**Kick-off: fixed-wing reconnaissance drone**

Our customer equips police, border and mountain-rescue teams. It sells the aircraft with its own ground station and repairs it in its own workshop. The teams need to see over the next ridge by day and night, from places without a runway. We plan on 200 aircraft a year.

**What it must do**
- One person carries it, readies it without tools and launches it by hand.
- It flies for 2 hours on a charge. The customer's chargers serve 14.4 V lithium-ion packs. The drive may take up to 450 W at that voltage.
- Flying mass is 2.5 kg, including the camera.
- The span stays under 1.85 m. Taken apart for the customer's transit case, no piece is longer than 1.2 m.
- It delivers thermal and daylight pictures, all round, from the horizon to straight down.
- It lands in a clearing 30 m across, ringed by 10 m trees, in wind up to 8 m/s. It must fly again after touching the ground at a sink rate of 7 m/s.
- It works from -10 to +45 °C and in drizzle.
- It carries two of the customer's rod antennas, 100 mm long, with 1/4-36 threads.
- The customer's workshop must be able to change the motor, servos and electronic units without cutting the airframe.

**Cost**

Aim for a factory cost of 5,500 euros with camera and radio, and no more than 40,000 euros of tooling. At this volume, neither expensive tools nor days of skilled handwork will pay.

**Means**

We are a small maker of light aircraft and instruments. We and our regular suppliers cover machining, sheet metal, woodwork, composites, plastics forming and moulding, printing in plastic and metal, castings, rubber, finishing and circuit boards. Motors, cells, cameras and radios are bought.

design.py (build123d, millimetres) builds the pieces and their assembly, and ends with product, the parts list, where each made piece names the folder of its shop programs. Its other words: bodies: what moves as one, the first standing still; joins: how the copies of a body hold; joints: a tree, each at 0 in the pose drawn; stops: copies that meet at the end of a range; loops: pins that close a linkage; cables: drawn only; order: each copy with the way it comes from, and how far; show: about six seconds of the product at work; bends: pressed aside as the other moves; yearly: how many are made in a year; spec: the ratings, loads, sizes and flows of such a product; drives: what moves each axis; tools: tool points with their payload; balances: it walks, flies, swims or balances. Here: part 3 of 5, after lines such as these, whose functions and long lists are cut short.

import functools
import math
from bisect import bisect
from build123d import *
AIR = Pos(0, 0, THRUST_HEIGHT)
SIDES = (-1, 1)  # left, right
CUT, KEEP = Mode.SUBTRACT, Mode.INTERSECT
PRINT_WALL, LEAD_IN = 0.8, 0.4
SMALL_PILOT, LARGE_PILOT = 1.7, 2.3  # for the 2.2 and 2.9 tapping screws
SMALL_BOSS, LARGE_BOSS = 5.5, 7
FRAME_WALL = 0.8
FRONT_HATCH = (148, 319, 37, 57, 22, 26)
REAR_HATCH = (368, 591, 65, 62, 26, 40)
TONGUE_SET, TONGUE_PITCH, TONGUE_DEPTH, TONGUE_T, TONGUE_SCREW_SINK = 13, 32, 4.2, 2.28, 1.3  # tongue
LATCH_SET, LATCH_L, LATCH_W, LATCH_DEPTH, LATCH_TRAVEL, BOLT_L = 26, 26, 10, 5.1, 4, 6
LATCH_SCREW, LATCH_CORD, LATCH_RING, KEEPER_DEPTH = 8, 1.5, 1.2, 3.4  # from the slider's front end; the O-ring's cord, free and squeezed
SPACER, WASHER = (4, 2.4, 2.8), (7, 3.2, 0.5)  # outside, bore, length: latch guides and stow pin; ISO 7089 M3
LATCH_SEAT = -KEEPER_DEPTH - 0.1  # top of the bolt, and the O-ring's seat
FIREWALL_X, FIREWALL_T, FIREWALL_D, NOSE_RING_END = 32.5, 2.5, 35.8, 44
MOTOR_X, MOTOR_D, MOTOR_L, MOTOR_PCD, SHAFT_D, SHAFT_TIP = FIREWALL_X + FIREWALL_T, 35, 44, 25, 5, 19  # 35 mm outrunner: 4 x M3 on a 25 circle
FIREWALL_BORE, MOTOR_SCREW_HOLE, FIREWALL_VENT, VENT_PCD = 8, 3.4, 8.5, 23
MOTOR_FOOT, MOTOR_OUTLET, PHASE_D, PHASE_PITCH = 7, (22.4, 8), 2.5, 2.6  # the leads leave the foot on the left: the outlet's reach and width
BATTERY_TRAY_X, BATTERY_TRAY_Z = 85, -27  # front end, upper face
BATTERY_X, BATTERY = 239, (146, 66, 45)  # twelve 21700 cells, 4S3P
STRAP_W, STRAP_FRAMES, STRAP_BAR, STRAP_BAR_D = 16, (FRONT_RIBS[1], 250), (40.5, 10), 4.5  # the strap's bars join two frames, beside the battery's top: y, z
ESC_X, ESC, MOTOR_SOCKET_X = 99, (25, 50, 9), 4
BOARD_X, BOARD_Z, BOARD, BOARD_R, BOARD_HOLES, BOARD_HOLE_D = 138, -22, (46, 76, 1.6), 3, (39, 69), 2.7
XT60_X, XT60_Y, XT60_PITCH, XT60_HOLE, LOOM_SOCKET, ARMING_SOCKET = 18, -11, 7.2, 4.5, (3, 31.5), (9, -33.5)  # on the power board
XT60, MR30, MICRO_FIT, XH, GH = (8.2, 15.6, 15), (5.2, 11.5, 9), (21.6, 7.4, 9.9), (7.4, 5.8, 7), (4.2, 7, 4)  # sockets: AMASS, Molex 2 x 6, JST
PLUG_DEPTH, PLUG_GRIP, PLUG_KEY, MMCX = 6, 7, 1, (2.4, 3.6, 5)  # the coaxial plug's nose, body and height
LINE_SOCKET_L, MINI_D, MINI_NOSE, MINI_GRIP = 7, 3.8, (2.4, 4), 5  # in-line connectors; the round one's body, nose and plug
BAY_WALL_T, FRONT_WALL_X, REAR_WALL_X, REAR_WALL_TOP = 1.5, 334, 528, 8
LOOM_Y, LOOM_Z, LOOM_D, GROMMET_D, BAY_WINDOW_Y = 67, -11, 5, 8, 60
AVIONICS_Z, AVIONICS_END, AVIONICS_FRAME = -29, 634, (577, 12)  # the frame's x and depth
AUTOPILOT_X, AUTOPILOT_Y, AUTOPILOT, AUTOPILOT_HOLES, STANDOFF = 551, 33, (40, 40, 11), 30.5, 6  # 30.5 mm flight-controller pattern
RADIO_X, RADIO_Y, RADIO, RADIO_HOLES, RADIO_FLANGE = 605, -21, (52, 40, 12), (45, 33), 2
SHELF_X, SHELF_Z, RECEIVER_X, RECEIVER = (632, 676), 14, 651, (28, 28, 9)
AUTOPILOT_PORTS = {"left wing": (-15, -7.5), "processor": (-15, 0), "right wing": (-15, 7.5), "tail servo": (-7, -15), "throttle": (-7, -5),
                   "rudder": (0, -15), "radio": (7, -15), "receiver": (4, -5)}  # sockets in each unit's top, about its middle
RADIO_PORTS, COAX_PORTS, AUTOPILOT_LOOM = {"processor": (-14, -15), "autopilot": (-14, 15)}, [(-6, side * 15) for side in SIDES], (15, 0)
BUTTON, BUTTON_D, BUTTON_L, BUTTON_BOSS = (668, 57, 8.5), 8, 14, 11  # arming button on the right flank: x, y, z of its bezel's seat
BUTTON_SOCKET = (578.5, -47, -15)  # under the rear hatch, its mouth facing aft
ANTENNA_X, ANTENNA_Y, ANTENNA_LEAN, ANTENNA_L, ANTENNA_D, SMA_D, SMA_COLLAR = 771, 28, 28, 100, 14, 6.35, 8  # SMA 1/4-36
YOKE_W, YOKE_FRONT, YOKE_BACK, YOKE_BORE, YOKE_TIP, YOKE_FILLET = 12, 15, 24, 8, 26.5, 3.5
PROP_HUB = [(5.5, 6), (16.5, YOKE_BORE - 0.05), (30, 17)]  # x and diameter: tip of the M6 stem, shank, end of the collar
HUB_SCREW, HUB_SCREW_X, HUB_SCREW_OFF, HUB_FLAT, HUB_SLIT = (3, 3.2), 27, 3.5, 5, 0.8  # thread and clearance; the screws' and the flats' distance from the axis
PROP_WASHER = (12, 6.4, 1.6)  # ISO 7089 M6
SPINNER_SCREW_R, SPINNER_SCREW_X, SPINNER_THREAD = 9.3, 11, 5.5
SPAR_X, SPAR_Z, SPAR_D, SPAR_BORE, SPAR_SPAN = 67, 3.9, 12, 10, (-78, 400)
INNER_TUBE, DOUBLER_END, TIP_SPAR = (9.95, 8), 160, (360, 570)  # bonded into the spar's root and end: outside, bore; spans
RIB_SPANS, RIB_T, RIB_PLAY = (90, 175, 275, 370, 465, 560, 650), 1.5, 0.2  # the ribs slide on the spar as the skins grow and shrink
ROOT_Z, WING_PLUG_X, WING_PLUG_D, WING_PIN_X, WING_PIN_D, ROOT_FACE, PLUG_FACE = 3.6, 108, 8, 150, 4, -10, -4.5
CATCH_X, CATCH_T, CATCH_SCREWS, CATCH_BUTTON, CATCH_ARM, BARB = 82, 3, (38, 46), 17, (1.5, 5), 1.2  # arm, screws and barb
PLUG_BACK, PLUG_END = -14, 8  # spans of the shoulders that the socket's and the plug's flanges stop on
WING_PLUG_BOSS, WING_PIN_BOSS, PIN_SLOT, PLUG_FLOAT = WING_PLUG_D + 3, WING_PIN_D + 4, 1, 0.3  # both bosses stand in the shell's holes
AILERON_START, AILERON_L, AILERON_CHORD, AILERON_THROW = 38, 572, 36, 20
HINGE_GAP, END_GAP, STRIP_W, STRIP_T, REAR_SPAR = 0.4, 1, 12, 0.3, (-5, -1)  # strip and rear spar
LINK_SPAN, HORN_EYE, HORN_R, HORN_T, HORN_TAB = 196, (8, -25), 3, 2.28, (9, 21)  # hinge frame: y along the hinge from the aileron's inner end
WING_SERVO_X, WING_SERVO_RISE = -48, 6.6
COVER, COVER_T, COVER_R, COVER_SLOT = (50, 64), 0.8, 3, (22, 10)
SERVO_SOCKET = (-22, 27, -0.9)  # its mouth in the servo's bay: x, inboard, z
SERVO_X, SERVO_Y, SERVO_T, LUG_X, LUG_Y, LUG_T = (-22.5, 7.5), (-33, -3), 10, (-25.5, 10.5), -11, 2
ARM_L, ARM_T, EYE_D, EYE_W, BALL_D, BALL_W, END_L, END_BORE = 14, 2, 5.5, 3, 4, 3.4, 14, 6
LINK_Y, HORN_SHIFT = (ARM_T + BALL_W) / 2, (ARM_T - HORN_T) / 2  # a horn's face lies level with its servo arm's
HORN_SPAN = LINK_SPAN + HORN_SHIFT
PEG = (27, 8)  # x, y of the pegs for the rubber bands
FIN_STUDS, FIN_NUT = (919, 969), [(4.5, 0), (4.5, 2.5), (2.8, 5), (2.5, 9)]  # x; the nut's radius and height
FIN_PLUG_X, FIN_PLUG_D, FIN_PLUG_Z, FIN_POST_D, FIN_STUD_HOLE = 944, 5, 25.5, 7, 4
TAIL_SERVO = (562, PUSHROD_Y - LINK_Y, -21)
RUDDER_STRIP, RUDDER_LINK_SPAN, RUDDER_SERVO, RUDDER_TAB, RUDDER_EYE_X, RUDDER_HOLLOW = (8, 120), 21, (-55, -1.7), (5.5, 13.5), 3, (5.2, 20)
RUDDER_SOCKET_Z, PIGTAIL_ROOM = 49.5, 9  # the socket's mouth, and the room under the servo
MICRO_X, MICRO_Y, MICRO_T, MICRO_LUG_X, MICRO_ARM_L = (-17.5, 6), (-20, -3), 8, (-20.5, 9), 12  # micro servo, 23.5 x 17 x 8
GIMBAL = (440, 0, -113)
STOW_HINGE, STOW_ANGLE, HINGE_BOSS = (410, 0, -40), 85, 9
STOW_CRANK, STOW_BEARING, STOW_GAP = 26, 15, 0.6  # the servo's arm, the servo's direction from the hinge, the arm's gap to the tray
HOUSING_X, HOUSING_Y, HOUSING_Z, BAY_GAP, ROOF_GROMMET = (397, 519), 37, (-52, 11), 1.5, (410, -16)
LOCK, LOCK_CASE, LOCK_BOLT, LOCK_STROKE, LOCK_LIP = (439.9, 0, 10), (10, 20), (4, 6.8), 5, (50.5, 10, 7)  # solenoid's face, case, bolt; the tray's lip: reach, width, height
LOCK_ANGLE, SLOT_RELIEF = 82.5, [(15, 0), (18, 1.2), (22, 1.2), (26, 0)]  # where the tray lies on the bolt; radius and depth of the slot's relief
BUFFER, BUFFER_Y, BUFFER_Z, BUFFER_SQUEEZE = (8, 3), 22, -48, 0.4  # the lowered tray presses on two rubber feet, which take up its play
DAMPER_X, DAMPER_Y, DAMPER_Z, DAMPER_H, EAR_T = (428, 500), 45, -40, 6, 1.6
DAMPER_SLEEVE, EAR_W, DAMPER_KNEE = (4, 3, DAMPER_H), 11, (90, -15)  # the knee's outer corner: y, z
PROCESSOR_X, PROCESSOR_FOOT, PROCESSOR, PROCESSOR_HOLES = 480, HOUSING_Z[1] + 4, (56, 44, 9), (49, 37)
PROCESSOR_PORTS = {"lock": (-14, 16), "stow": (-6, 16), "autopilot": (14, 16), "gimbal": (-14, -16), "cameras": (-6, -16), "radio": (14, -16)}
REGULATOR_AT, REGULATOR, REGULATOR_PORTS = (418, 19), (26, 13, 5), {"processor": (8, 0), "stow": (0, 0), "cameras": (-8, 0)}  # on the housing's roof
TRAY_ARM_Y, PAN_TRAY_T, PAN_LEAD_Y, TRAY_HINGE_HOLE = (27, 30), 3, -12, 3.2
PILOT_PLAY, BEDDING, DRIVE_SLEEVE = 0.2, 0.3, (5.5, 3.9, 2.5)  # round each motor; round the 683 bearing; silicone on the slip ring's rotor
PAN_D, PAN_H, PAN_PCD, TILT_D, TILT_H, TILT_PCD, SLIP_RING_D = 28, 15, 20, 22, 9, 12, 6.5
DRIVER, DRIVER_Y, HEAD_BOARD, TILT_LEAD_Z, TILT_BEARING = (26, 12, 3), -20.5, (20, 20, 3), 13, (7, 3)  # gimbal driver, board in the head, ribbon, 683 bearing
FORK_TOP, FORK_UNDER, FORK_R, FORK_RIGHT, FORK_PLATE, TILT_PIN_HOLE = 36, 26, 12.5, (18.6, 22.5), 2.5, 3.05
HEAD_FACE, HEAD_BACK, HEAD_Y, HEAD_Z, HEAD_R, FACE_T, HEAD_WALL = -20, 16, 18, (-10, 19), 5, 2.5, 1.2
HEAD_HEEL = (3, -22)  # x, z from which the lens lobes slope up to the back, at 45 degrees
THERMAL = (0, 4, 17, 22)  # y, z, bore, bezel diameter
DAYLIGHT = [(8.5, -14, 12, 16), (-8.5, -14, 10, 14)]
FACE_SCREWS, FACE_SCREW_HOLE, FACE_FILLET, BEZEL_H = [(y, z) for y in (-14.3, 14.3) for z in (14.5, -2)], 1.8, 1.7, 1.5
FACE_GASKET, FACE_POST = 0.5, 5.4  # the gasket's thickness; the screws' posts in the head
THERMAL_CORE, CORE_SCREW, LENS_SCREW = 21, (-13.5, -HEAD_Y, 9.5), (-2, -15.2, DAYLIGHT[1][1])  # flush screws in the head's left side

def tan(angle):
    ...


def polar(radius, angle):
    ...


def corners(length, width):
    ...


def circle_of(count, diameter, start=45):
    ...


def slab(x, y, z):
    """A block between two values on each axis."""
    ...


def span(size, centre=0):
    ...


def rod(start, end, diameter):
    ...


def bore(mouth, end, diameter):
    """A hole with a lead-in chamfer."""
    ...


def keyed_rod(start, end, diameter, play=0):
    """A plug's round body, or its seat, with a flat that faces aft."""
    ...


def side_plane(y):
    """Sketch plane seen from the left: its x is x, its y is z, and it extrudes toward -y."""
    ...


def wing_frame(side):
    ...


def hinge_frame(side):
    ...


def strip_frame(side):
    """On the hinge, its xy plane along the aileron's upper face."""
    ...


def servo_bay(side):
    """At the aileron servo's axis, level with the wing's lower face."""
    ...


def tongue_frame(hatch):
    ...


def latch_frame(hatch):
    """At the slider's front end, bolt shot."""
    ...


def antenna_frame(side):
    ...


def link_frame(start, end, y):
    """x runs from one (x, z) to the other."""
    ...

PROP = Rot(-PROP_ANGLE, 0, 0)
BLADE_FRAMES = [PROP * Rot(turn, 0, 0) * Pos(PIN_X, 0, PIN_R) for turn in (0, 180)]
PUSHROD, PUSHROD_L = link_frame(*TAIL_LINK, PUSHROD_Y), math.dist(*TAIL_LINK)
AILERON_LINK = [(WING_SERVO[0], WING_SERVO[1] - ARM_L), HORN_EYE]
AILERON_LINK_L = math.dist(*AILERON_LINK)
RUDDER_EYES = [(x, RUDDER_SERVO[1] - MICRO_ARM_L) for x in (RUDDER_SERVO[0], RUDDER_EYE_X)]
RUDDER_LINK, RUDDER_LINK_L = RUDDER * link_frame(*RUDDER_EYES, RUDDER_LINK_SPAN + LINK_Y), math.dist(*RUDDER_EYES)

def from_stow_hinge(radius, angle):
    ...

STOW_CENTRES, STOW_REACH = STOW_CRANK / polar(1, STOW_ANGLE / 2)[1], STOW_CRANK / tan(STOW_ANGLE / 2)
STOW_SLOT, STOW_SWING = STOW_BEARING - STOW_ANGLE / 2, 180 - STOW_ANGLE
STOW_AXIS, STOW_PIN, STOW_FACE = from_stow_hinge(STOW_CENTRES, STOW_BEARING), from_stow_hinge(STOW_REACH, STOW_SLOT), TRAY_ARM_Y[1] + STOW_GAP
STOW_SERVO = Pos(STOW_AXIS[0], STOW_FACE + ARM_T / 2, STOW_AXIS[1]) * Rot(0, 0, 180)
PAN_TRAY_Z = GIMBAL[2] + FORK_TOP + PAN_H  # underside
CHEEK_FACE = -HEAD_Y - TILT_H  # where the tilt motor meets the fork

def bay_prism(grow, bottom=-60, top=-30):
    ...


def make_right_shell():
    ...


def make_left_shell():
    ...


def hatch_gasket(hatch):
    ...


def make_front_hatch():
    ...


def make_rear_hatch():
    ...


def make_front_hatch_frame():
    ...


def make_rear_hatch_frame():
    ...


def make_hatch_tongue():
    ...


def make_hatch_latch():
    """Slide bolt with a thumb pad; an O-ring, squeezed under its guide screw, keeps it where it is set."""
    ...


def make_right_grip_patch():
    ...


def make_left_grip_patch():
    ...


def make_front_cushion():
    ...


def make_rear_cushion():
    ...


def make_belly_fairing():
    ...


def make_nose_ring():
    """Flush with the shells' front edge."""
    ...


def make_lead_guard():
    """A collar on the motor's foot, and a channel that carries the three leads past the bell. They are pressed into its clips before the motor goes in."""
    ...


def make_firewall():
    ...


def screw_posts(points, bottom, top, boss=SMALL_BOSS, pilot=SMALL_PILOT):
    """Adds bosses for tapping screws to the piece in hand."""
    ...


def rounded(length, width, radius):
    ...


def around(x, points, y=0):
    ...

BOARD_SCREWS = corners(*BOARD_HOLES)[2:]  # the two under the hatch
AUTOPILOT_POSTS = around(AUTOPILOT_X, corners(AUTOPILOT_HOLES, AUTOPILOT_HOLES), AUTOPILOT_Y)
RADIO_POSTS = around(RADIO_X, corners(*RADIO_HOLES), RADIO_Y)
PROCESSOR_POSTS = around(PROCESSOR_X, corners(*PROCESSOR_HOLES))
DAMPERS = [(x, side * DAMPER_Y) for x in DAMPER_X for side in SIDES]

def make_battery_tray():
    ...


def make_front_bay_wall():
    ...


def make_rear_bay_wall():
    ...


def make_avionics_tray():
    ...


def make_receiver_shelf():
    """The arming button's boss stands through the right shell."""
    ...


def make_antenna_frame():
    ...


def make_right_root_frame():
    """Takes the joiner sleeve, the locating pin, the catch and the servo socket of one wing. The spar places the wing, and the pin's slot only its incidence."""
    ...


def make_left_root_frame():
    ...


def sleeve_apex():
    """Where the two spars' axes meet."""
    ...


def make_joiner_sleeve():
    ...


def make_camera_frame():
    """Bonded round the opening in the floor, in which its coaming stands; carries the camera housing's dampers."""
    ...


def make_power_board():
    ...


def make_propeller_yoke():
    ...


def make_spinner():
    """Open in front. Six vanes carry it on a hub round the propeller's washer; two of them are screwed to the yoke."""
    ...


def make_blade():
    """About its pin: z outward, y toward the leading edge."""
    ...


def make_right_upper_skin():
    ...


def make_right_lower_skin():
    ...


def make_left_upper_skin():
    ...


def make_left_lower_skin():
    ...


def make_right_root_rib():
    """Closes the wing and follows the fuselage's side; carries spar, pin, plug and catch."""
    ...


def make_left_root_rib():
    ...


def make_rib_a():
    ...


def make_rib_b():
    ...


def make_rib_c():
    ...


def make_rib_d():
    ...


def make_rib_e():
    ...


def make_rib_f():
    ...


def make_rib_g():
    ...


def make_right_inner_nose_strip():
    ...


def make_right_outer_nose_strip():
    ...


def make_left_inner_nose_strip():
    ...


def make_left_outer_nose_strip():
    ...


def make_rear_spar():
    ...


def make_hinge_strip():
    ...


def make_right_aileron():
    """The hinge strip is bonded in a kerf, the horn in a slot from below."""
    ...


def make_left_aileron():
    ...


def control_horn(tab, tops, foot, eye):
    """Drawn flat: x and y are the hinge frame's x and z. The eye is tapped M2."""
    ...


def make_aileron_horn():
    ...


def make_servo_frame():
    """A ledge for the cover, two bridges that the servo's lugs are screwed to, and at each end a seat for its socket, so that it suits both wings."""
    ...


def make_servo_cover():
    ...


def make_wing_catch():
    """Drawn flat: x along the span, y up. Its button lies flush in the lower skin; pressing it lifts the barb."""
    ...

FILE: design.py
def make_rudder_strip():
    with BuildPart() as strip:
        with BuildSketch():
            Rectangle(*RUDDER_STRIP)
        extrude(amount=STRIP_T)
    return strip.part


def make_rudder_horn():
    return control_horn(RUDDER_TAB, (-0.55, -0.55), -5, RUDDER_EYES[1])


def make_fin_nut():
    """Its seat at z = 0; tapped M3 through, and knurled on its rim for the fingers."""
    with BuildPart() as nut:
        with BuildSketch(Plane.XZ):
            Polygon((1.5, 0), *FIN_NUT, (1.5, FIN_NUT[-1][1]), align=None)
        revolve(axis=Axis.Z)
    return nut.part


# ---------------------------------------------------------------- camera unit
STOW_LUGS = [(STOW_AXIS[0] - x, STOW_SERVO.position.Y - LUG_Y) for x in MICRO_LUG_X]  # x, y


def make_camera_housing():
    """A closed well, open only below; the tray swings up into it. The stow servo is sealed into the right wall, on a shelf outside it, and the lock stands on the roof."""
    (front, rear), (bottom, top), (x, _, z) = HOUSING_X, HOUSING_Z, STOW_HINGE
    ear, wall, boss = span(EAR_T, DAMPER_Z + DAMPER_H / 2), HOUSING_Y - FRAME_WALL / 2, TRAY_ARM_Y[1] + 0.3
    (first, lug_y), (last, _) = sorted(STOW_LUGS)
    shelf = STOW_AXIS[1] - MICRO_T / 2 - 0.2
    with BuildPart() as housing:
        add(bay_prism(0, bottom, top))
        for dx, dy in DAMPERS:
            add([rod((dx, dy, ear[0]), (dx, dy, ear[1]), EAR_W), slab(span(EAR_W, dx), (dy / 2, dy), ear)])
            add(rod((dx, dy, ear[0]), (dx, dy, ear[1]), 6), mode=CUT)
            with BuildSketch(*[Plane.YZ.offset(rib) for rib in span(EAR_W - FRAME_WALL, dx)]):  # ribs from each ear to the roof
                corner = [(math.copysign(y, dy), height) for y, height in ((wall, ear[1]), (DAMPER_Y, ear[1]), (HOUSING_Y + 1, top), (wall, top))]
                Polygon(*(corner if dy > 0 else corner[::-1]), align=None)
            extrude(amount=FRAME_WALL / 2, both=True)
        with BuildSketch(Plane.XY.offset(ear[0])):  # the front ears run forward past the hinge
            Polygon((front + 4, wall), (DAMPER_X[0] - EAR_W / 2, wall), (DAMPER_X[0] - EAR_W / 2, DAMPER_Y), (x, DAMPER_Y), align=None)
            Polygon((front + 4, -wall), (x, -DAMPER_Y), (DAMPER_X[0] - EAR_W / 2, -DAMPER_Y), (DAMPER_X[0] - EAR_W / 2, -wall), align=None)
        extrude(amount=EAR_T)
        start, end = DAMPER_X[0] + EAR_W / 2 - FRAME_WALL, DAMPER_X[1] - EAR_W / 2 + FRAME_WALL  # the shelf spans from ear to ear
        add([slab((start, last + 5), (wall, lug_y + 3), (shelf - 1.6, shelf)), slab((last + 5, end), (wall, lug_y), (shelf - 1.6, shelf)),
             slab((start, start + 5), (wall, lug_y + 3), (ear[0], shelf)), slab((last + 3.8, last + 5), (wall, lug_y), (shelf, top))])
        screw_posts(STOW_LUGS, shelf - 1.6, STOW_AXIS[1] - LUG_T / 2)
        add(bay_prism(-FRAME_WALL, bottom - 1, top - FRAME_WALL), mode=CUT)
        for side in SIDES:  # hinge bosses, each braced to the front wall
            add([rod((x, side * boss, z), (x, side * (HOUSING_Y + 0.5), z), HINGE_BOSS), bay_prism(0, bottom, top) & slab((front, x), (side * boss, side * HOUSING_Y), span(HINGE_BOSS - 1, z))])
            add(bore((x, side * (HOUSING_Y + 0.5), z), (x, 0, z), 3.05), mode=CUT)
        with Locations(STOW_SERVO):
            add([slab((MICRO_X[0] - 0.2, MICRO_X[1] + 0.2), MICRO_Y, span(MICRO_T + 0.4)),
                 slab((MICRO_LUG_X[0] - 3.3, MICRO_LUG_X[1] + 3.3), (LUG_Y + 3, 0), (-LUG_T / 2, LUG_T / 2 + 0.4))], mode=CUT)
        add(rod((STOW_PIN[0], -HOUSING_Y - 1, STOW_PIN[1]), (STOW_PIN[0], 0, STOW_PIN[1]), 6), mode=CUT)  # the key's way to the stow screw
        add([disc(SMALL_BOSS, top - 2, PROCESSOR_FOOT, *post) for post in PROCESSOR_POSTS])
        add([disc(SMALL_PILOT, top - 1.2, PROCESSOR_FOOT, *post) for post in PROCESSOR_POSTS], mode=CUT)
        lock, _, face = LOCK
        add([disc(LOCK_CASE[0] + 3, face - 1, face + 12, lock), slab((front, lock), span(1.2), (top, top + 8)), slab(span(1.2, lock), span(2 * HOUSING_Y), (top, top + 8))])
        add([bore((lock, 0, face + 12), LOCK, LOCK_CASE[0] + 0.2), disc(LOCK_BOLT[0] + 0.6, face - 2, face, lock)], mode=CUT)
        add(disc(GROMMET_D + 4, top - BAY_WALL_T, top, *ROOF_GROMMET))
        add(disc(GROMMET_D, top - BAY_WALL_T, top, *ROOF_GROMMET), mode=CUT)
    return housing.part


def pilot(diameter, bottom, top):
    """A rim round a motor."""
    return disc(diameter + PILOT_PLAY + 2 * PRINT_WALL, bottom, top) - disc(diameter + PILOT_PLAY, bottom, top)

def make_pan_tray():
    """The stow pin runs in the right arm's slot; the key reaches its screw through the left one. The front bar meets the buffers, the rear one carries the lock's lip,
    whose underside is bevelled to lie flat on the bolt."""
    (x, _, z), centre, (inner, outer) = STOW_HINGE, GIMBAL[0], TRAY_ARM_Y
    top, nearest, (reach, lip, high) = PAN_TRAY_Z + PAN_TRAY_T, STOW_CENTRES - STOW_CRANK, LOCK_LIP
    bar, (bar_foot, bar_top) = HOUSING_X[0] + FRAME_WALL + BUFFER[1] - BUFFER_SQUEEZE, span(BUFFER[0], BUFFER_Z)
    with BuildPart() as tray:
        add([slab(span(32, centre), span(2 * outer), (PAN_TRAY_Z, top)), slab((bar, bar + 2), span(2 * outer), (bar_foot, bar_top)),
             slab((centre + 13.5, centre + 16), span(2 * outer), (top, PAN_TRAY_Z + high)), Pos(centre, 0) * pilot(PAN_D, PAN_TRAY_Z - 1, PAN_TRAY_Z)])
        with BuildSketch(side_plane(lip / 2)) as side:
            tip = x + reach
            Polygon((centre + 10, PAN_TRAY_Z), (centre + 16, PAN_TRAY_Z), (tip, PAN_TRAY_Z + (tip - centre - 16) * tan(90 - LOCK_ANGLE)), (tip, PAN_TRAY_Z + high),
                    (centre + 10, PAN_TRAY_Z + high), align=None)
            chamfer(side.vertices().group_by(Axis.X)[-1], LEAD_IN)
        extrude(amount=lip)
        for y in (outer, -inner):
            with BuildSketch(side_plane(y)):
                Polygon((x - 4, z), (bar, bar_top), (bar, bar_foot), (x + 2, bar_foot), (centre - 16, PAN_TRAY_Z), (centre + 16, PAN_TRAY_Z), (centre + 16, PAN_TRAY_Z + high),
                        (centre + 2, z - 6.5), (x + 2, z + 5), align=None)
                with Locations((x, z)):
                    Circle(5.6)
                    Circle(TRAY_HINGE_HOLE / 2, mode=CUT)
                    Polygon(*[(radius, -SPACER[0] / 2 - depth) for radius, depth in SLOT_RELIEF], rotation=STOW_SLOT, align=None, mode=CUT)
                with Locations(from_stow_hinge((nearest + STOW_REACH) / 2, STOW_SLOT)):
                    SlotCenterToCenter(STOW_REACH - nearest + 1, SPACER[0] + 0.25, rotation=STOW_SLOT, mode=CUT)
            extrude(amount=outer - inner)
        with Locations((centre, 0, top)):
            CounterSinkHole(SLIP_RING_D / 2 + 0.1, SLIP_RING_D / 2 + 0.1 + LEAD_IN, PAN_TRAY_T, 90)
            with Locations(*circle_of(4, PAN_PCD)):
                Hole(1.1, PAN_TRAY_T)
            with Locations((0, PAN_LEAD_Y)):
                Hole(2, PAN_TRAY_T)
    return tray.part


TILT_SCREWS = circle_of(3, TILT_PCD, 270)  # x, z


def make_camera_fork():
    left, (inner, right) = CHEEK_FACE, FORK_RIGHT
    with BuildPart() as fork:
        with BuildSketch(Plane.YZ) as front:
            Polygon((left, 12), (-inner, 12), (-inner, FORK_UNDER), (inner, FORK_UNDER), (inner, 0), (right, 0), (right, FORK_TOP), (left, FORK_TOP), align=None)
            chamfer(front.vertices().group_by(Axis.Y)[-1], 4)
        extrude(amount=FORK_R, both=True)
        fillet(fork.edges().filter_by(Axis.Y).group_by(Axis.Z)[-1], 1.5)
        add(rod((0, inner, 0), (0, right, 0), 2 * FORK_R))
        with BuildSketch(side_plane(left)):  # the tilt motor's cheek
            with Locations((0, 2)):
                SlotCenterToCenter(4, 2 * FORK_R, rotation=90)
        extrude(amount=FORK_PLATE)
        add([slab(span(2 * FORK_R - 3), (left + 3, inner - 1), (FORK_UNDER - 1, FORK_TOP - FORK_PLATE)), slab(span(2 * FORK_R - 3), (left + 1.5, -inner + 1), (11, FORK_UNDER + 3))], mode=CUT)
        add(slab(span(2 * FORK_R - 6), (inner, inner + 2), (TILT_BEARING[0], HEAD_Z[1])), mode=CUT)  # a pocket beside the head
        add([pilot(PAN_D, FORK_TOP, FORK_TOP + 1) & slab(span(2 * FORK_R - 4), span(40), (0, 50)),
             (Pos(0, left, 0) * Rot(-90, 0, 0) * pilot(TILT_D, 0, 1)) & slab(span(30), span(80), (0, 20))])
        with Locations((0, 0, FORK_TOP)):
            Hole(DRIVE_SLEEVE[0] / 2 - 0.05, FORK_PLATE)
            with Locations(*circle_of(4, PAN_PCD)):
                Hole(1.1, FORK_PLATE)
        add([rod((0, inner, 0), (0, right, 0), 5.6), bore((0, right, 0), (0, right - TILT_BEARING[1], 0), TILT_BEARING[0] + BEDDING)], mode=CUT)  # the 683 bearing is bedded where the motor puts it
        add([rod((x, left + 2, z), (x, left - 5, z), d) for x, z, d in [(0, 0, 4), (0, TILT_LEAD_Z, 3.4), *[(x, z, 2.2) for x, z in TILT_SCREWS]]], mode=CUT)
    return fork.part


def make_tilt_cap():
    """Covers the motor's screws and the ribbon."""
    face = CHEEK_FACE - FORK_PLATE
    with BuildPart() as cap:
        with BuildSketch(side_plane(face)):
            with Locations((0, 2)):
                SlotCenterToCenter(4, 2 * FORK_R, rotation=90)
        extrude(amount=3.2)
        fillet(cap.faces().sort_by(Axis.Y)[0].edges(), 1)
        with BuildSketch(side_plane(face)):
            with Locations((0, 2)):
                SlotCenterToCenter(4, 2 * FORK_R - 3, rotation=90)
        extrude(amount=2.3, mode=CUT)
    return cap.part


def head_outline(grow=0):
    """The head seen from behind: (y, z)."""
    with BuildSketch(mode=Mode.PRIVATE) as outline:
        with Locations((0, sum(HEAD_Z) / 2)):
            RectangleRounded(2 * (HEAD_Y + grow), HEAD_Z[1] - HEAD_Z[0] + 2 * grow, HEAD_R + grow)
        for y, z, _, bezel in DAYLIGHT:
            with Locations((y, z)):
                Circle(bezel / 2 + grow)
        with Locations((0, DAYLIGHT[0][1])):
            Rectangle(DAYLIGHT[0][0] - DAYLIGHT[1][0], 8 + 2 * grow, align=(Align.CENTER, Align.CENTER))
        with Locations((0, HEAD_Z[0])):
            Rectangle(DAYLIGHT[0][0] - DAYLIGHT[1][0], 6)
        if not grow:
            fillet([v for v in outline.vertices() if v.Y < HEAD_Z[0] + 3 and min(abs(math.dist((v.X, v.Y), (y, z)) - d / 2) for y, z, _, d in DAYLIGHT) < 0.01 and abs(v.Y - DAYLIGHT[0][1]) > 0.1], FACE_FILLET)
    return outline.face()


def head_heel(depth=0):
    """What lies behind and below the lobes' slope."""
    return Pos(HEAD_HEEL[0], 0, HEAD_HEEL[1]) * Rot(0, -45, 0) * slab(span(60), span(60), (-20, depth))


def make_camera_head():
    front = HEAD_FACE + FACE_T + FACE_GASKET
    with BuildPart() as head:
        with BuildSketch(Plane.YZ.offset(front)):
            add(head_outline())
        extrude(amount=HEAD_BACK - front)
        chamfer(head.faces().sort_by(Axis.X)[-1].edges(), 0.8)
        add(head_heel(), mode=CUT)
        with BuildSketch(Plane.YZ.offset(front)):
            add(head_outline(-HEAD_WALL))
        add(extrude(amount=HEAD_BACK - front - HEAD_WALL, mode=Mode.PRIVATE) - head_heel(HEAD_WALL), mode=CUT)
        add([rod((front, y, z), (front + 6, y, z), FACE_POST) for y, z in FACE_SCREWS])
        add([rod((0, -HEAD_Y, 0), (0, 2 - HEAD_Y, 0), TILT_PCD + 5), rod((0, HEAD_Y - 4, 0), (0, HEAD_Y, 0), 6.5)])
        add((Pos(0, -HEAD_Y, 0) * Rot(90, 0, 0) * pilot(TILT_D, 0, 0.5)) & slab(span(30), span(80), (HEAD_Z[0] + HEAD_R, 20)))
        for (x, y, z), camera in ((CORE_SCREW, -THERMAL_CORE / 2), (LENS_SCREW, DAYLIGHT[1][0] - DAYLIGHT[1][2] / 2)):
            add(rod((x, y + 0.4, z), (x, camera - 0.05, z), 5))
            with Locations(seat((x, y, z), LEFT)):
                CounterSinkHole(1.15, 2.3, depth=camera - y, counter_sink_angle=90)
                Cylinder(2.3, 1, align=(Align.CENTER, Align.CENTER, Align.MIN), mode=CUT)
        add([rod((front, y, z), (front + 7, y, z), 1.3) for y, z in FACE_SCREWS], mode=CUT)
        add([rod((0, -20, 0), (0, -10, 0), 4), bore((0, HEAD_Y, 0), (0, 10, 0), TILT_PIN_HOLE)], mode=CUT)
        add([rod((x, side * 10, z), (x, side * 20, z), 2.2 if side < 0 else 4.4) for x, z in TILT_SCREWS for side in SIDES], mode=CUT)  # screw holes, and the key's way opposite
    return head.part


def make_face_gasket():
    """Drawn flat like the face; it follows the head's wall and its screw posts."""
    with BuildPart() as gasket:
        with BuildSketch():
            add(head_outline())
            add(head_outline(-HEAD_WALL), mode=CUT)
            with Locations(*FACE_SCREWS):
                Circle(FACE_POST / 2)
            with Locations(*FACE_SCREWS):
                Circle(FACE_SCREW_HOLE / 2, mode=CUT)
        extrude(amount=FACE_GASKET)
    return gasket.part


def make_camera_face():
    """Drawn flat, the outside toward -z: x and y are the head's y and z. It also draws the cameras' heat off."""
    with BuildPart() as face:
        with BuildSketch():
            add(head_outline())
        extrude(amount=FACE_T)
        with BuildSketch():
            with Locations(THERMAL[:2]):
                Circle(THERMAL[3] / 2)
        extrude(amount=-BEZEL_H)
        with BuildSketch():
            for y, z, bore in [*[lens[:3] for lens in (THERMAL, *DAYLIGHT)], *[(y, z, FACE_SCREW_HOLE) for y, z in FACE_SCREWS]]:
                with Locations((y, z)):
                    Circle(bore / 2)
        extrude(amount=5, both=True, mode=CUT)
    return face.part


# ---------------------------------------------------------------- bought parts
def solid_of(plus, minus=()):
    with BuildPart() as part:
        add(list(plus))
        if minus:
            add(list(minus), mode=CUT)
    return part.part


def disc(diameter, bottom, top, x=0, y=0):
    return rod((x, y, bottom), (x, y, top), diameter)


def make_screw(d, length, head, high, kind="socket"):
    """Origin under the head, shank toward -z; a countersunk screw's origin is the top of its head."""
    with BuildPart() as screw:
        with BuildSketch(Plane.XZ):
            crown = {"socket": [(d / 2, 0), (head / 2, 0), (head / 2, high), (0, high)],
                     "round": [(d / 2, 0), (head / 2, 0), (head / 2, high * 0.4), (head / 3, high), (0, high)],
                     "countersunk": [(d / 2, -high), (head / 2, 0), (0, 0)]}[kind]
            Polygon((0, -length), (d * 0.38, -length), (d / 2, d * 0.12 - length), *crown, align=None)
        revolve(axis=Axis.Z)
        with BuildSketch(Plane.XY.offset(crown[-1][1])):
            RegularPolygon(d * 0.4, 6)
        extrude(amount=-high * 0.55, mode=CUT)
    return screw.part


def make_nut(d, flats, high, collar=0):
    with BuildPart() as nut:
        with BuildSketch():
            RegularPolygon(flats / 2, 6, major_radius=False)
        extrude(amount=high)
        if collar:
            add(disc(flats - 0.3, high, high + collar))
        Hole(d / 2)
    return nut.part


def make_tube(outer, inner, length, broken=0):
    with BuildPart() as tube:
        add(disc(outer, 0, length))
        if broken:
            chamfer(tube.edges().filter_by(GeomType.CIRCLE), broken)
        if inner:
            Hole(inner / 2)
    return tube.part


def make_o_ring(inner, cord):
    return solid_of([Solid.make_torus((inner + cord) / 2, cord / 2)])


def make_threaded_rod(d, length):
    return solid_of([disc(d, -length, 0)])


def make_motor_stator():
    """Along z from the mounting face; the air passes its foot and its windings."""
    reach, width = MOTOR_OUTLET
    with BuildPart() as outlet:
        with BuildSketch(side_plane(0)):
            Polygon((-16, 2), (-16, MOTOR_FOOT), (-reach, MOTOR_FOOT), (-MOTOR_D / 2, 2), align=None)
        extrude(amount=width / 2, both=True)
    return solid_of([disc(MOTOR_D, 0, MOTOR_FOOT), disc(28, 9, MOTOR_L - 7), disc(12, MOTOR_FOOT, 9), outlet.part],
                    [disc(SHAFT_D + 0.1, 0, MOTOR_L), *[disc(3, 0, 5, x, y) for x, y in circle_of(4, MOTOR_PCD)], *[disc(FIREWALL_VENT, 0, 7, x, y) for x, y in circle_of(4, VENT_PCD, 0)],
                     *[disc(4, 9, MOTOR_L, x, y) for x, y in circle_of(12, 21)]])


def make_motor_rotor():
    bell = disc(MOTOR_D, 7.6, MOTOR_L).cut(disc(29, 7, MOTOR_L - 4), *[disc(7, 30, MOTOR_L, x, y) for x, y in circle_of(6, 20)])
    z = HUB_SCREW_X - MOTOR_X
    notches = [rod((-SHAFT_D, side * HUB_SCREW_OFF, z), (SHAFT_D, side * HUB_SCREW_OFF, z), HUB_SCREW[1]) for side in SIDES]
    return solid_of([bell, disc(SHAFT_D, SHAFT_TIP - MOTOR_X, MOTOR_L)], notches)


def make_propeller_hub():
    """Along z, which is the aircraft's x. The nut clamps the yoke to its split collar. Two opposed screws close that on the motor's shaft, and lie in the shaft's notches."""
    (tip, stem), (neck, shank), (end, collar) = PROP_HUB
    jaws = disc(collar, YOKE_BACK, end) & slab(span(2 * HUB_FLAT), span(collar + 2), (YOKE_BACK - 1, end + 1))
    holes = [rod((0, side * HUB_SCREW_OFF, HUB_SCREW_X), (way * side * HUB_FLAT, side * HUB_SCREW_OFF, HUB_SCREW_X), d) for side in SIDES for way, d in zip(SIDES, HUB_SCREW)]
    return solid_of([disc(stem, tip, neck), disc(shank, neck, YOKE_BACK), jaws],
                    [disc(SHAFT_D - 0.02, SHAFT_TIP - 0.5, end), slab(span(HUB_SLIT), span(collar + 2), (SHAFT_TIP + 1, end + 1)), *holes])


def make_servo_case(along, across, thick, holes):
    lugs = slab((holes[0] - 3, holes[1] + 3), span(6, LUG_Y), span(LUG_T))
    return solid_of([slab(along, across, span(thick)), lugs], [rod((0, -7, 0), (0, 0, 0), 5.1), *[disc(2.3, -2, 2, x, LUG_Y) for x in holes]])


def make_servo_output(arm):
    """Splined shaft with its clamped aluminium arm, which points toward -z and is tapped M2."""
    with BuildPart() as output:
        with BuildSketch(side_plane(ARM_T / 2)):
            Circle(3.6)
            SlotCenterPoint((0, -arm / 2), (0, -arm), 5)
            with Locations((0, -arm)):
                Circle(1, mode=CUT)
        extrude(amount=ARM_T)
        add(rod((0, -6.9, 0), (0, 0, 0), 5))
    return output.part


def make_link_end():
    return solid_of([rod((0, -EYE_W / 2, 0), (0, EYE_W / 2, 0), EYE_D), rod((2.2, 0, 0), (END_L, 0, 0), EYE_W - 0.1)],
                    [Rot(90, 0, 0) * Solid.make_sphere(BALL_D / 2 + 0.03), rod((END_BORE - 2, 0, 0), (END_L, 0, 0), 2)])


def make_link_ball():
    """Its bore along z."""
    return solid_of([Solid.make_sphere(BALL_D / 2) & disc(BALL_D + 1, *span(EYE_W)), disc(2.6, *span(BALL_W))], [disc(2.06, -BALL_D, BALL_D)])


def make_module(size, holes=(), hole=2.4, flange=2, ports=(), cuts=()):
    """A boxed electronic unit that stands on z = 0, with its corners cut down for the screws and its sockets in its top."""
    case = Solid.extrude(rounded(*size[:2], 3), (0, 0, size[2]))
    return solid_of([case], [*[disc(hole, 0, size[2], x, y) for x, y in holes], *[slab(span(11, x + math.copysign(2, x)), span(11, y + math.copysign(2, y)), (flange, size[2])) for x, y in holes],
                             *[Pos(x, y, size[2] - GH[2]) * plug_room(GH, GH[2]) for x, y in ports], *cuts])


def make_autopilot():
    loom = Pos(*AUTOPILOT_LOOM, AUTOPILOT[2] - MICRO_FIT[2]) * Rot(0, 0, 90) * plug_room(MICRO_FIT, PLUG_DEPTH)
    return make_module(AUTOPILOT, corners(AUTOPILOT_HOLES, AUTOPILOT_HOLES), 3.2, 3, AUTOPILOT_PORTS.values(), [loom])


def make_finned_module(size, holes, ports, coax=()):
    grooves = [slab(span(size[0]), span(2, y), (size[2] - 3, size[2])) for y in range(-9, 10, 3)]
    return make_module(size, holes, ports=ports.values(), cuts=[*grooves, *[disc(MMCX[0], size[2] - 3, size[2], x, y) for x, y in coax]])


def make_battery():
    with BuildPart() as battery:
        Box(*BATTERY, align=(Align.CENTER, Align.CENTER, Align.MIN))
        fillet(battery.edges(), 4)
    return battery.part


def make_strap():
    """Over the battery, round both bars and back onto itself. Its left end stays on its bar when the battery is changed."""
    (y, z), middle = STRAP_BAR, BATTERY_TRAY_Z + BATTERY[2] + 1
    with BuildPart() as strap:
        with BuildSketch(Plane.YZ):
            with BuildLine():
                FilletPolyline((-y, z), (middle - z - y, middle), (y + z - middle, middle), (y, z), radius=5)
            trace(line_width=2)
            with Locations((-y, z), (y, z)):
                Circle(STRAP_BAR_D / 2 + 1)
                Circle(STRAP_BAR_D / 2, mode=CUT)
        extrude(amount=STRAP_W / 2, both=True)
    return strap.part


def plug_room(size, depth, grip=0):
    """A socket's hollow; one corner is filled, so that its plug goes in one way only."""
    x, y, z = size[0] / 2 - 0.7 + grip / 2, size[1] / 2 - 0.7, (size[2] - depth, size[2])
    return slab((-x, x), (-y, y), z) - slab((x - PLUG_KEY - grip, x), (y - PLUG_KEY - grip, y), z)


def make_socket(size):
    return solid_of([slab(span(size[0]), span(size[1]), (0, size[2]))], [plug_room(size, PLUG_DEPTH)])


def make_plug(size, depth=PLUG_DEPTH, grip=PLUG_GRIP):
    """Its origin is its socket's."""
    return solid_of([plug_room(size, depth, 0.04), slab(span(size[0]), span(size[1]), (size[2], size[2] + grip))])


def make_line_socket():
    """Takes a signal plug; its mouth at z = 0."""
    return solid_of([slab(span(GH[0]), span(GH[1]), (-LINE_SOCKET_L, 0))], [Pos(0, 0, -GH[2]) * plug_room(GH, GH[2])])


def make_mini_socket():
    """Its mouth at z = 0."""
    return solid_of([disc(MINI_D, -LINE_SOCKET_L, 0)], [keyed_rod((0, 0, -MINI_NOSE[1]), (0, 0, 0), MINI_NOSE[0])])


def make_mini_plug():
    """Its origin is its socket's."""
    return solid_of([keyed_rod((0, 0, -MINI_NOSE[1]), (0, 0, 0), MINI_NOSE[0], 0.03), disc(MINI_D, 0, MINI_GRIP)])


def make_motor_controller():
    """The motor's socket stands at its left end and faces up."""
    return solid_of([make_module(ESC), MOTOR_PORT * make_socket(MR30)])


def make_coax_plug():
    nose, diameter, high = MMCX
    return solid_of([disc(nose + 0.03, -3, 0), disc(diameter, 0, high)])


def make_round_socket(diameter, length, flange=0):
    """Its contacts float, so the plug's nose has room; the flat keeps its poles in place."""
    nose = 0.6 * diameter
    return solid_of([keyed_rod((0, 0, -length), (0, 0, 0), diameter), *([disc(diameter + 2, -length - flange, -length)] if flange else [])],
                    [keyed_rod((0, 0, -5), (0, 0, 0), nose, 2 * PLUG_FLOAT)])


def make_round_plug(diameter, length, flange=0):
    """Its origin is its socket's."""
    tip = 0.3 * diameter - LEAD_IN
    nose = keyed_rod((0, 0, -4.5), (0, 0, 0.1), 0.6 * diameter) & Solid.make_cone(tip, tip + 5, 5, Plane.XY.offset(-4.5))
    return solid_of([keyed_rod((0, 0, 0.1), (0, 0, length), diameter), nose, *([disc(diameter + 2, length, length + flange)] if flange else [])])


def make_arming_button():
    """Its bezel lies on z = 0."""
    return solid_of([disc(BUTTON_D, -BUTTON_L, 0), disc(BUTTON_BOSS - 0.5, 0, 1), disc(BUTTON_D - 1, 1, 3.5)])


def make_lock_case():
    """Its face at z = 0."""
    return solid_of([disc(LOCK_CASE[0], 0, LOCK_CASE[1])], [disc(LOCK_BOLT[0] + 0.06, 0, 6), disc(6.1, 6, 12 + LOCK_STROKE)])


def make_lock_bolt():
    with BuildPart() as bolt:
        add([disc(LOCK_BOLT[0], -LOCK_BOLT[1], 6), disc(6, 6, 12)])
        chamfer(bolt.edges().sort_by(Axis.Z)[0], LEAD_IN)
    return bolt.part


def make_buffer():
    diameter, high = BUFFER
    with BuildPart() as buffer:
        Cone(diameter / 2 - 0.65, diameter / 2, high, align=(Align.CENTER, Align.CENTER, Align.MAX))
    return buffer.part


def make_antenna_socket():
    return solid_of([disc(SMA_D, -13, 9), disc(SMA_COLLAR, -4, 2)])


def make_antenna():
    with BuildPart() as antenna:
        with BuildSketch(Plane.XZ) as side:
            r = ANTENNA_D / 2
            Polygon((0, 9.5), (SMA_D / 2, 9.5), (SMA_D / 2, 2), (r + 1, 2), (r + 1.5, 12), (r - 0.5, 16), (r, ANTENNA_L), (0, ANTENNA_L), align=None)
            fillet(side.vertices().group_by(Axis.Y)[-1].sort_by(Axis.X)[-1], 2.5)
        revolve(axis=Axis.Z)
    return antenna.part


def make_band():
    with BuildPart() as band:
        with BuildSketch():
            SlotCenterToCenter(2 * PEG[1], 6.6, rotation=90)
            SlotCenterToCenter(2 * PEG[1], 3, rotation=90, mode=CUT)
        extrude(amount=0.9, both=True)
    return band.part


def make_damper():
    return solid_of([disc(6, 0, DAMPER_H), disc(8.5, 0, (DAMPER_H - EAR_T) / 2), disc(8.5, (DAMPER_H + EAR_T) / 2, DAMPER_H)], [disc(DAMPER_SLEEVE[0], 0, DAMPER_H)])


def make_grommet():
    """Its groove starts at z = 0."""
    flanges = [disc(GROMMET_D + 3, *ends) for ends in ((-1, 0), (BAY_WALL_T, BAY_WALL_T + 1))]
    return solid_of([disc(GROMMET_D, 0, BAY_WALL_T), *flanges], [disc(LOOM_D + 0.2, -1, BAY_WALL_T + 1)])


def make_gimbal_stator(diameter, high, holes, bore):
    """Its mounting face at z = 0."""
    return solid_of([disc(diameter, 0, 3), disc(diameter - 5, 3, high - 3.4)], [disc(bore, 0, high), *[disc(2, 0, 3, x, y) for x, y in holes]])


def make_gimbal_rotor(diameter, high, holes, bore):
    return solid_of([disc(diameter, 3.3, high)], [disc(diameter - 4.8, 3, high - 3.3), disc(bore, 0, high), *[disc(2, high - 3, high, x, y) for x, y in holes]])


def make_slip_ring_case():
    """Its flange lies on z = 0."""
    return solid_of([disc(SLIP_RING_D, -14, 0), disc(12, 0, 1.2)], [disc(4.1, -14, -6)])


def make_slip_ring_rotor():
    return solid_of([disc(4, -PAN_TRAY_T - PAN_H - FORK_PLATE, -6.1)])


CORE_THREAD = [(depth - THERMAL_CORE / 2, CORE_SCREW[2] - THERMAL[1], CORE_SCREW[0] - HEAD_FACE) for depth in (0, 3.6)]
LENS_THREAD = [(depth - DAYLIGHT[1][2] / 2, 0, LENS_SCREW[0] - HEAD_FACE) for depth in (0, 3.4)]


def make_thermal_camera():
    """Along z, from the outside of the face."""
    return solid_of([disc(THERMAL[2] - 0.1, -0.5, FACE_T), slab(span(THERMAL_CORE), span(THERMAL_CORE), (FACE_T, 19))], [disc(13, -1, 0.4), rod(*CORE_THREAD, 2)])


def make_daylight_camera(lens, *threads):
    """A small screw in its ring locks the focus."""
    _, _, bore, bezel = lens
    return solid_of([disc(bore - 0.1, 0, 22), disc(bezel - 0.6, -2, 0), rod((0, 0, -1), (*polar(bezel / 2 + 0.4, 205), -1), 1.6)], [disc(bore - 2, -2, -1), *[rod(*ends, 2) for ends in threads]])


def seat(point, way):
    """z along the way."""
    return Plane(point, z_dir=way).location


UP, DOWN, AFT, AHEAD, RIGHT, LEFT = (0, 0, 1), (0, 0, -1), (1, 0, 0), (-1, 0, 0), (0, 1, 0), (0, -1, 0)
ACROSS = Plane.YZ.location  # a flat piece that faces along x
LENGTHWISE = Plane.XZ.location  # a flat piece that faces along y; its z points to the left
HATCHES = (FRONT_HATCH, REAR_HATCH)
CAMERA = Pos(GIMBAL)
FACE = CAMERA * Pos(HEAD_FACE, 0, 0) * ACROSS
BOARD_TOP = Pos(BOARD_X, 0, BOARD_Z + BOARD[2])
PAN_MOTOR = Pos(GIMBAL[0], 0, PAN_TRAY_Z) * Rot(180, 0, 0)
TILT_MOTOR = CAMERA * Pos(0, CHEEK_FACE, 0) * Rot(-90, 0, 0)
TILT_HOLES = [(x, -z) for x, z in TILT_SCREWS]


def aileron_link(side):
    return hinge_frame(side) * link_frame(*AILERON_LINK, side * (LINK_SPAN + LINK_Y))


LINKS = [*[(aileron_link(side), AILERON_LINK_L) for side in SIDES], (PUSHROD, PUSHROD_L), (RUDDER_LINK, RUDDER_LINK_L)]


def root(side, x, s, z=ROOT_Z):
    """On a wing, z outward along the span."""
    return wing_frame(side) * Plane((x, side * s, z), x_dir=AFT, z_dir=(0, side, 0)).location


AUTOPILOT_TOP, RADIO_TOP = (Pos(x, y, AVIONICS_Z + STANDOFF + size[2]) for x, y, size in ((AUTOPILOT_X, AUTOPILOT_Y, AUTOPILOT), (RADIO_X, RADIO_Y, RADIO)))
PROCESSOR_TOP = Pos(PROCESSOR_X, 0, PROCESSOR_FOOT + PROCESSOR[2])
REGULATOR_TOP = Pos(*REGULATOR_AT, HOUSING_Z[1] + REGULATOR[2])
UNITS = ((AUTOPILOT_TOP, AUTOPILOT_PORTS), (RADIO_TOP, RADIO_PORTS), (PROCESSOR_TOP, PROCESSOR_PORTS), (REGULATOR_TOP, REGULATOR_PORTS))
SERVO_PORTS = [servo_bay(side) * Plane((SERVO_SOCKET[0], -side * SERVO_SOCKET[1], SERVO_SOCKET[2]), x_dir=RIGHT, z_dir=AFT).location for side in SIDES]
PORTS = [top * Pos(port) for top, ports in UNITS for port in ports.values()] + SERVO_PORTS
RUDDER_PORT, BUTTON_PORT = Pos(FIN_PLUG_X, 0, RUDDER_SOCKET_Z), seat(BUTTON_SOCKET, AFT)
ESC_FOOT, MOTOR_PORT = Pos(ESC_X, 0, BATTERY_TRAY_Z), Pos(MOTOR_SOCKET_X, -(ESC[1] + MR30[0]) / 2, 0) * Rot(0, 0, 90)
GROMMETS = [*[seat((x, side * LOOM_Y, LOOM_Z), AFT) for x in (FRONT_WALL_X, REAR_WALL_X) for side in SIDES], Pos(*ROOF_GROMMET, HOUSING_Z[1] - BAY_WALL_T)]


if __name__ == "__main__":
    tapping_small, tapping_long = make_screw(2.2, 6.5, 4.2, 1.8, "round"), make_screw(2.2, 9.5, 4.2, 1.8, "round")
    m2x6, m2x5, m2x4 = (make_screw(2, length, 3.8, 2) for length in (6, 5, 4))
    servo_case, servo_output, link_end, blade = make_servo_case(SERVO_X, SERVO_Y, SERVO_T, LUG_X), make_servo_output(ARM_L), make_link_end(), make_blade()
    rib_frames = [[AIR * wing_frame(side) * Pos(0, side * (s + RIB_T / 2) + RIB_T / 2, 0) * LENGTHWISE for side in SIDES] for s in RIB_SPANS]
    aileron_rod_l = round(AILERON_LINK_L - 2 * END_BORE)
    assembly = Compound(children=[
        AIR * make_left_shell(),  # Left shell-1
        AIR * make_right_shell(),  # Right shell-1
        AIR * make_front_hatch(),  # Front hatch-1
        AIR * make_rear_hatch(),  # Rear hatch-1
        AIR * make_front_hatch_frame(),  # Front hatch frame-1
        AIR * make_rear_hatch_frame(),  # Rear hatch frame-1
        AIR * hatch_gasket(FRONT_HATCH),  # Front hatch gasket-1
        AIR * hatch_gasket(REAR_HATCH),  # Rear hatch gasket-1
        *[AIR * tongue_frame(h) * Pos(0, 0, -TONGUE_DEPTH - TONGUE_T) * make_hatch_tongue() for h in HATCHES],  # Hatch tongue
        *[AIR * tongue_frame(h) * Pos(0, y, -TONGUE_SCREW_SINK) * make_screw(2, 6, 4.5, 1.24, "countersunk") for h in HATCHES for y in span(TONGUE_PITCH)],  # Tongue screw
        *[AIR * latch_frame(h) * make_hatch_latch() for h in HATCHES],  # Hatch latch
        *[AIR * latch_frame(h) * Pos(LATCH_SCREW, 0, -LATCH_DEPTH) * make_tube(*SPACER) for h in HATCHES],  # Latch guide
        *[AIR * latch_frame(h) * Pos(LATCH_SCREW, 0, LATCH_SEAT + LATCH_RING / 2) * make_o_ring(SPACER[0], LATCH_CORD) for h in HATCHES],  # Latch ring
        *[AIR * latch_frame(h) * Pos(LATCH_SCREW, 0, LATCH_SEAT + LATCH_RING) * make_tube(*WASHER) for h in HATCHES],  # Latch washer
        *[AIR * latch_frame(h) * Pos(LATCH_SCREW, 0, LATCH_SEAT + LATCH_RING + WASHER[2]) * tapping_long for h in HATCHES],  # Latch screw
        AIR * make_left_grip_patch(),  # Left grip patch-1
        AIR * make_right_grip_patch(),  # Right grip patch-1
        AIR * make_front_cushion(),  # Front cushion-1
        AIR * make_rear_cushion(),  # Rear cushion-1
        AIR * make_belly_fairing(),  # Belly fairing-1
        AIR * make_nose_ring(),  # Nose ring-1
        AIR * Pos(FIREWALL_X, 0, 0) * ACROSS * make_firewall(),  # Firewall-1
        AIR * make_battery_tray(),  # Battery tray-1
        AIR * Pos(FRONT_WALL_X, 0, 0) * ACROSS * make_front_bay_wall(),  # Front bay wall-1
        AIR * Pos(REAR_WALL_X, 0, 0) * ACROSS * make_rear_bay_wall(),  # Rear bay wall-1
        *[AIR * place * make_grommet() for place in GROMMETS],  # Grommet
        AIR * make_avionics_tray(),  # Avionics tray-1
        AIR * make_receiver_shelf(),  # Receiver shelf-1
        AIR * make_antenna_frame(),  # Antenna frame-1
        AIR * make_left_root_frame(),  # Left root frame-1
        AIR * make_right_root_frame(),  # Right root frame-1
        AIR * Pos(sleeve_apex()) * make_joiner_sleeve(),  # Joiner sleeve-1
        *[AIR * root(side, WING_PLUG_X, PLUG_FACE) * make_round_socket(WING_PLUG_D, PLUG_FACE - PLUG_BACK, 1) for side in SIDES],  # Wing socket
        AIR * make_camera_frame(),  # Camera frame-1

        AIR * Pos(MOTOR_X, 0, 0) * ACROSS * make_motor_stator(),  # Motor stator-1
        AIR * PROP * Pos(MOTOR_X, 0, 0) * ACROSS * make_motor_rotor(),  # Motor rotor-1
        AIR * make_lead_guard(),  # Lead guard-1
        *[AIR * seat((FIREWALL_X, y, z), AHEAD) * make_screw(3, 6, 5.7, 1.65, "round") for y, z in circle_of(4, MOTOR_PCD)],  # Motor screw
        AIR * PROP * make_propeller_yoke(),  # Propeller yoke-1
        AIR * PROP * ACROSS * make_propeller_hub(),  # Propeller hub-1
        *[AIR * PROP * seat((HUB_SCREW_X, side * HUB_FLAT, side * HUB_SCREW_OFF), (0, side, 0)) * make_screw(3, 10, 5.5, 3) for side in SIDES],  # Hub screw
        AIR * PROP * seat((YOKE_FRONT, 0, 0), AHEAD) * make_tube(*PROP_WASHER),  # Propeller washer-1
        AIR * PROP * seat((YOKE_FRONT - PROP_WASHER[2], 0, 0), AHEAD) * make_nut(6, 10, 5.2, 1.8),  # Propeller nut-1
        AIR * PROP * make_spinner(),  # Spinner-1
        *[AIR * PROP * seat((SPINNER_SCREW_X, 0, z), AHEAD) * make_screw(2, 8, 3.8, 2) for z in span(2 * SPINNER_SCREW_R)],  # Spinner screw
        *[AIR * frame * blade for frame in BLADE_FRAMES],  # Blade
        *[AIR * frame * seat((0, YOKE_W / 2, 0), RIGHT) * make_screw(3, 18, 5.7, 1.65, "round") for frame in BLADE_FRAMES],  # Blade pin
        *[AIR * frame * seat((0, -YOKE_W / 2, 0), LEFT) * make_nut(3, 5.5, 2.4, 1.6) for frame in BLADE_FRAMES],  # Blade nut

        AIR * ESC_FOOT * make_motor_controller(),  # Motor controller-1
        AIR * ESC_FOOT * MOTOR_PORT * make_plug(MR30),  # Motor plug-1
        AIR * Pos(BOARD_X, 0, BOARD_Z) * make_power_board(),  # Power board-1
        *[AIR * Pos(x, y, BOARD_Z + BOARD[2]) * tapping_small for x, y in around(BOARD_X, BOARD_SCREWS)],  # Board screw

        *[AIR * BOARD_TOP * Pos(x, XT60_Y, 0) * make_socket(XT60) for x in (XT60_X, -XT60_X)],  # Power socket
        *[AIR * BOARD_TOP * Pos(x, XT60_Y, 0) * make_plug(XT60) for x in (XT60_X, -XT60_X)],  # Power plug
        AIR * BOARD_TOP * Pos(LOOM_SOCKET) * make_socket(MICRO_FIT),  # Loom socket-1
        AIR * BOARD_TOP * Pos(LOOM_SOCKET) * make_plug(MICRO_FIT),  # Loom plug-1
        AIR * AUTOPILOT_TOP * Pos(*AUTOPILOT_LOOM, -MICRO_FIT[2]) * Rot(0, 0, 90) * make_plug(MICRO_FIT),  # Loom plug-2
        AIR * BOARD_TOP * Pos(ARMING_SOCKET) * make_socket(XH),  # Arming socket-1
        AIR * BOARD_TOP * Pos(ARMING_SOCKET) * make_plug(XH, grip=GH[2]),  # Arming plug-1
        *[AIR * port * Pos(0, 0, -GH[2]) * make_plug(GH, GH[2], GH[2]) for port in PORTS],  # Signal plug
        *[AIR * RADIO_TOP * Pos(port) * make_coax_plug() for port in COAX_PORTS],  # Coaxial plug
        AIR * Pos(BATTERY_X, 0, BATTERY_TRAY_Z) * make_battery(),  # Battery-1
        AIR * Pos(BATTERY_X, 0, 0) * make_strap(),  # Battery strap-1
        AIR * Pos(AUTOPILOT_X, AUTOPILOT_Y, AVIONICS_Z + STANDOFF) * make_autopilot(),  # Autopilot-1
        *[AIR * Pos(x, y, AVIONICS_Z + STANDOFF + 3) * make_screw(2.9, 9.5, 5.5, 2.4, "round") for x, y in AUTOPILOT_POSTS],  # Autopilot screw
        AIR * Pos(RADIO_X, RADIO_Y, AVIONICS_Z + STANDOFF) * make_finned_module(RADIO, corners(*RADIO_HOLES), RADIO_PORTS, COAX_PORTS),  # Radio-1
        *[AIR * Pos(x, y, AVIONICS_Z + STANDOFF + RADIO_FLANGE) * tapping_small for x, y in RADIO_POSTS[:2]],  # Radio screw
        AIR * Pos(RECEIVER_X, 0, SHELF_Z) * make_module(RECEIVER),  # Satellite receiver-1
        AIR * seat(BUTTON, RIGHT) * make_arming_button(),  # Arming button-1
        *[AIR * port * make_mini_socket() for port in (BUTTON_PORT, RUDDER_PORT)],  # Mini socket
        *[AIR * port * make_mini_plug() for port in (BUTTON_PORT, RUDDER_PORT)],  # Mini plug
        *[AIR * antenna_frame(side) * make_antenna_socket() for side in SIDES],  # Antenna socket
        *[AIR * antenna_frame(side) * make_antenna() for side in SIDES],  # Antenna

        AIR * wing_frame(-1) * make_left_upper_skin(),  # Left upper skin-1
        AIR * wing_frame(-1) * make_left_lower_skin(),  # Left lower skin-1
        AIR * wing_frame(1) * make_right_upper_skin(),  # Right upper skin-1
        AIR * wing_frame(1) * make_right_lower_skin(),  # Right lower skin-1
        AIR * wing_frame(-1) * make_left_root_rib(),  # Left root rib-1
        AIR * wing_frame(1) * make_right_root_rib(),  # Right root rib-1
        *[AIR * root(side, SPAR_X, SPAR_SPAN[0], SPAR_Z) * make_tube(SPAR_D, SPAR_BORE, SPAR_SPAN[1] - SPAR_SPAN[0], LEAD_IN) for side in SIDES],  # Spar
        *[AIR * root(side, SPAR_X, SPAR_SPAN[0], SPAR_Z) * make_tube(*INNER_TUBE, DOUBLER_END - SPAR_SPAN[0], 0.3) for side in SIDES],  # Spar doubler
        *[AIR * root(side, SPAR_X, TIP_SPAR[0], SPAR_Z) * make_tube(*INNER_TUBE, TIP_SPAR[1] - TIP_SPAR[0], 0.3) for side in SIDES],  # Tip spar
        *[frame * make_rib_a() for frame in rib_frames[0]],  # Rib A
        *[frame * make_rib_b() for frame in rib_frames[1]],  # Rib B
        *[frame * make_rib_c() for frame in rib_frames[2]],  # Rib C
        *[frame * make_rib_d() for frame in rib_frames[3]],  # Rib D
        *[frame * make_rib_e() for frame in rib_frames[4]],  # Rib E
        *[frame * make_rib_f() for frame in rib_frames[5]],  # Rib F
        *[frame * make_rib_g() for frame in rib_frames[6]],  # Rib G
        AIR * wing_frame(-1) * make_left_inner_nose_strip(),  # Left inner nose strip-1
        AIR * wing_frame(-1) * make_left_outer_nose_strip(),  # Left outer nose strip-1
        AIR * wing_frame(1) * make_right_inner_nose_strip(),  # Right inner nose strip-1
        AIR * wing_frame(1) * make_right_outer_nose_strip(),  # Right outer nose strip-1
        *[AIR * hinge_frame(side) * Pos(0, side * AILERON_L / 2, 0) * make_rear_spar() for side in SIDES],  # Rear spar
        *[AIR * root(side, WING_PIN_X, -14) * make_tube(WING_PIN_D, 0, 24, LEAD_IN) for side in SIDES],  # Wing pin
        *[AIR * root(side, WING_PLUG_X, PLUG_FACE) * make_round_plug(WING_PLUG_D, PLUG_END - PLUG_FACE, 1) for side in SIDES],  # Wing plug
        *[AIR * wing_frame(side) * Pos(CATCH_X - side * CATCH_T / 2, 0, 0) * Rot(0, 0, side * 90) * LENGTHWISE * make_wing_catch() for side in SIDES],  # Wing catch
        *[AIR * wing_frame(side) * seat((CATCH_X - CATCH_T / 2, side * s, ROOT_Z), AHEAD) * tapping_long for side in SIDES for s in CATCH_SCREWS],  # Catch screw
        *[AIR * strip_frame(side) * Pos(0, side * AILERON_L / 2, -STRIP_T / 2) * make_hinge_strip() for side in SIDES],  # Hinge strip
        AIR * strip_frame(-1) * make_left_aileron(),  # Left aileron-1
        AIR * strip_frame(1) * make_right_aileron(),  # Right aileron-1
        *[AIR * hinge_frame(side) * Pos(0, side * HORN_SPAN + HORN_T / 2, 0) * LENGTHWISE * make_aileron_horn() for side in SIDES],  # Aileron horn
        *[AIR * servo_bay(side) * make_servo_frame() for side in SIDES],  # Servo frame
        *[AIR * port * make_line_socket() for port in SERVO_PORTS],  # Servo socket
        *[AIR * servo_bay(side) * Pos(0, 0, COVER_T / 2 - WING_SERVO_RISE) * Rot(90 - side * 90, 0, 0) * Pos(0, 0, -COVER_T / 2) * make_servo_cover() for side in SIDES],  # Servo cover
        *[AIR * servo_bay(side) * Rot(90 - side * 90, 0, 0) * Pos(0, -LUG_Y, 0) * servo_case for side in SIDES],  # Servo case
        AIR * Pos(TAIL_SERVO) * servo_case,  # Servo case-3
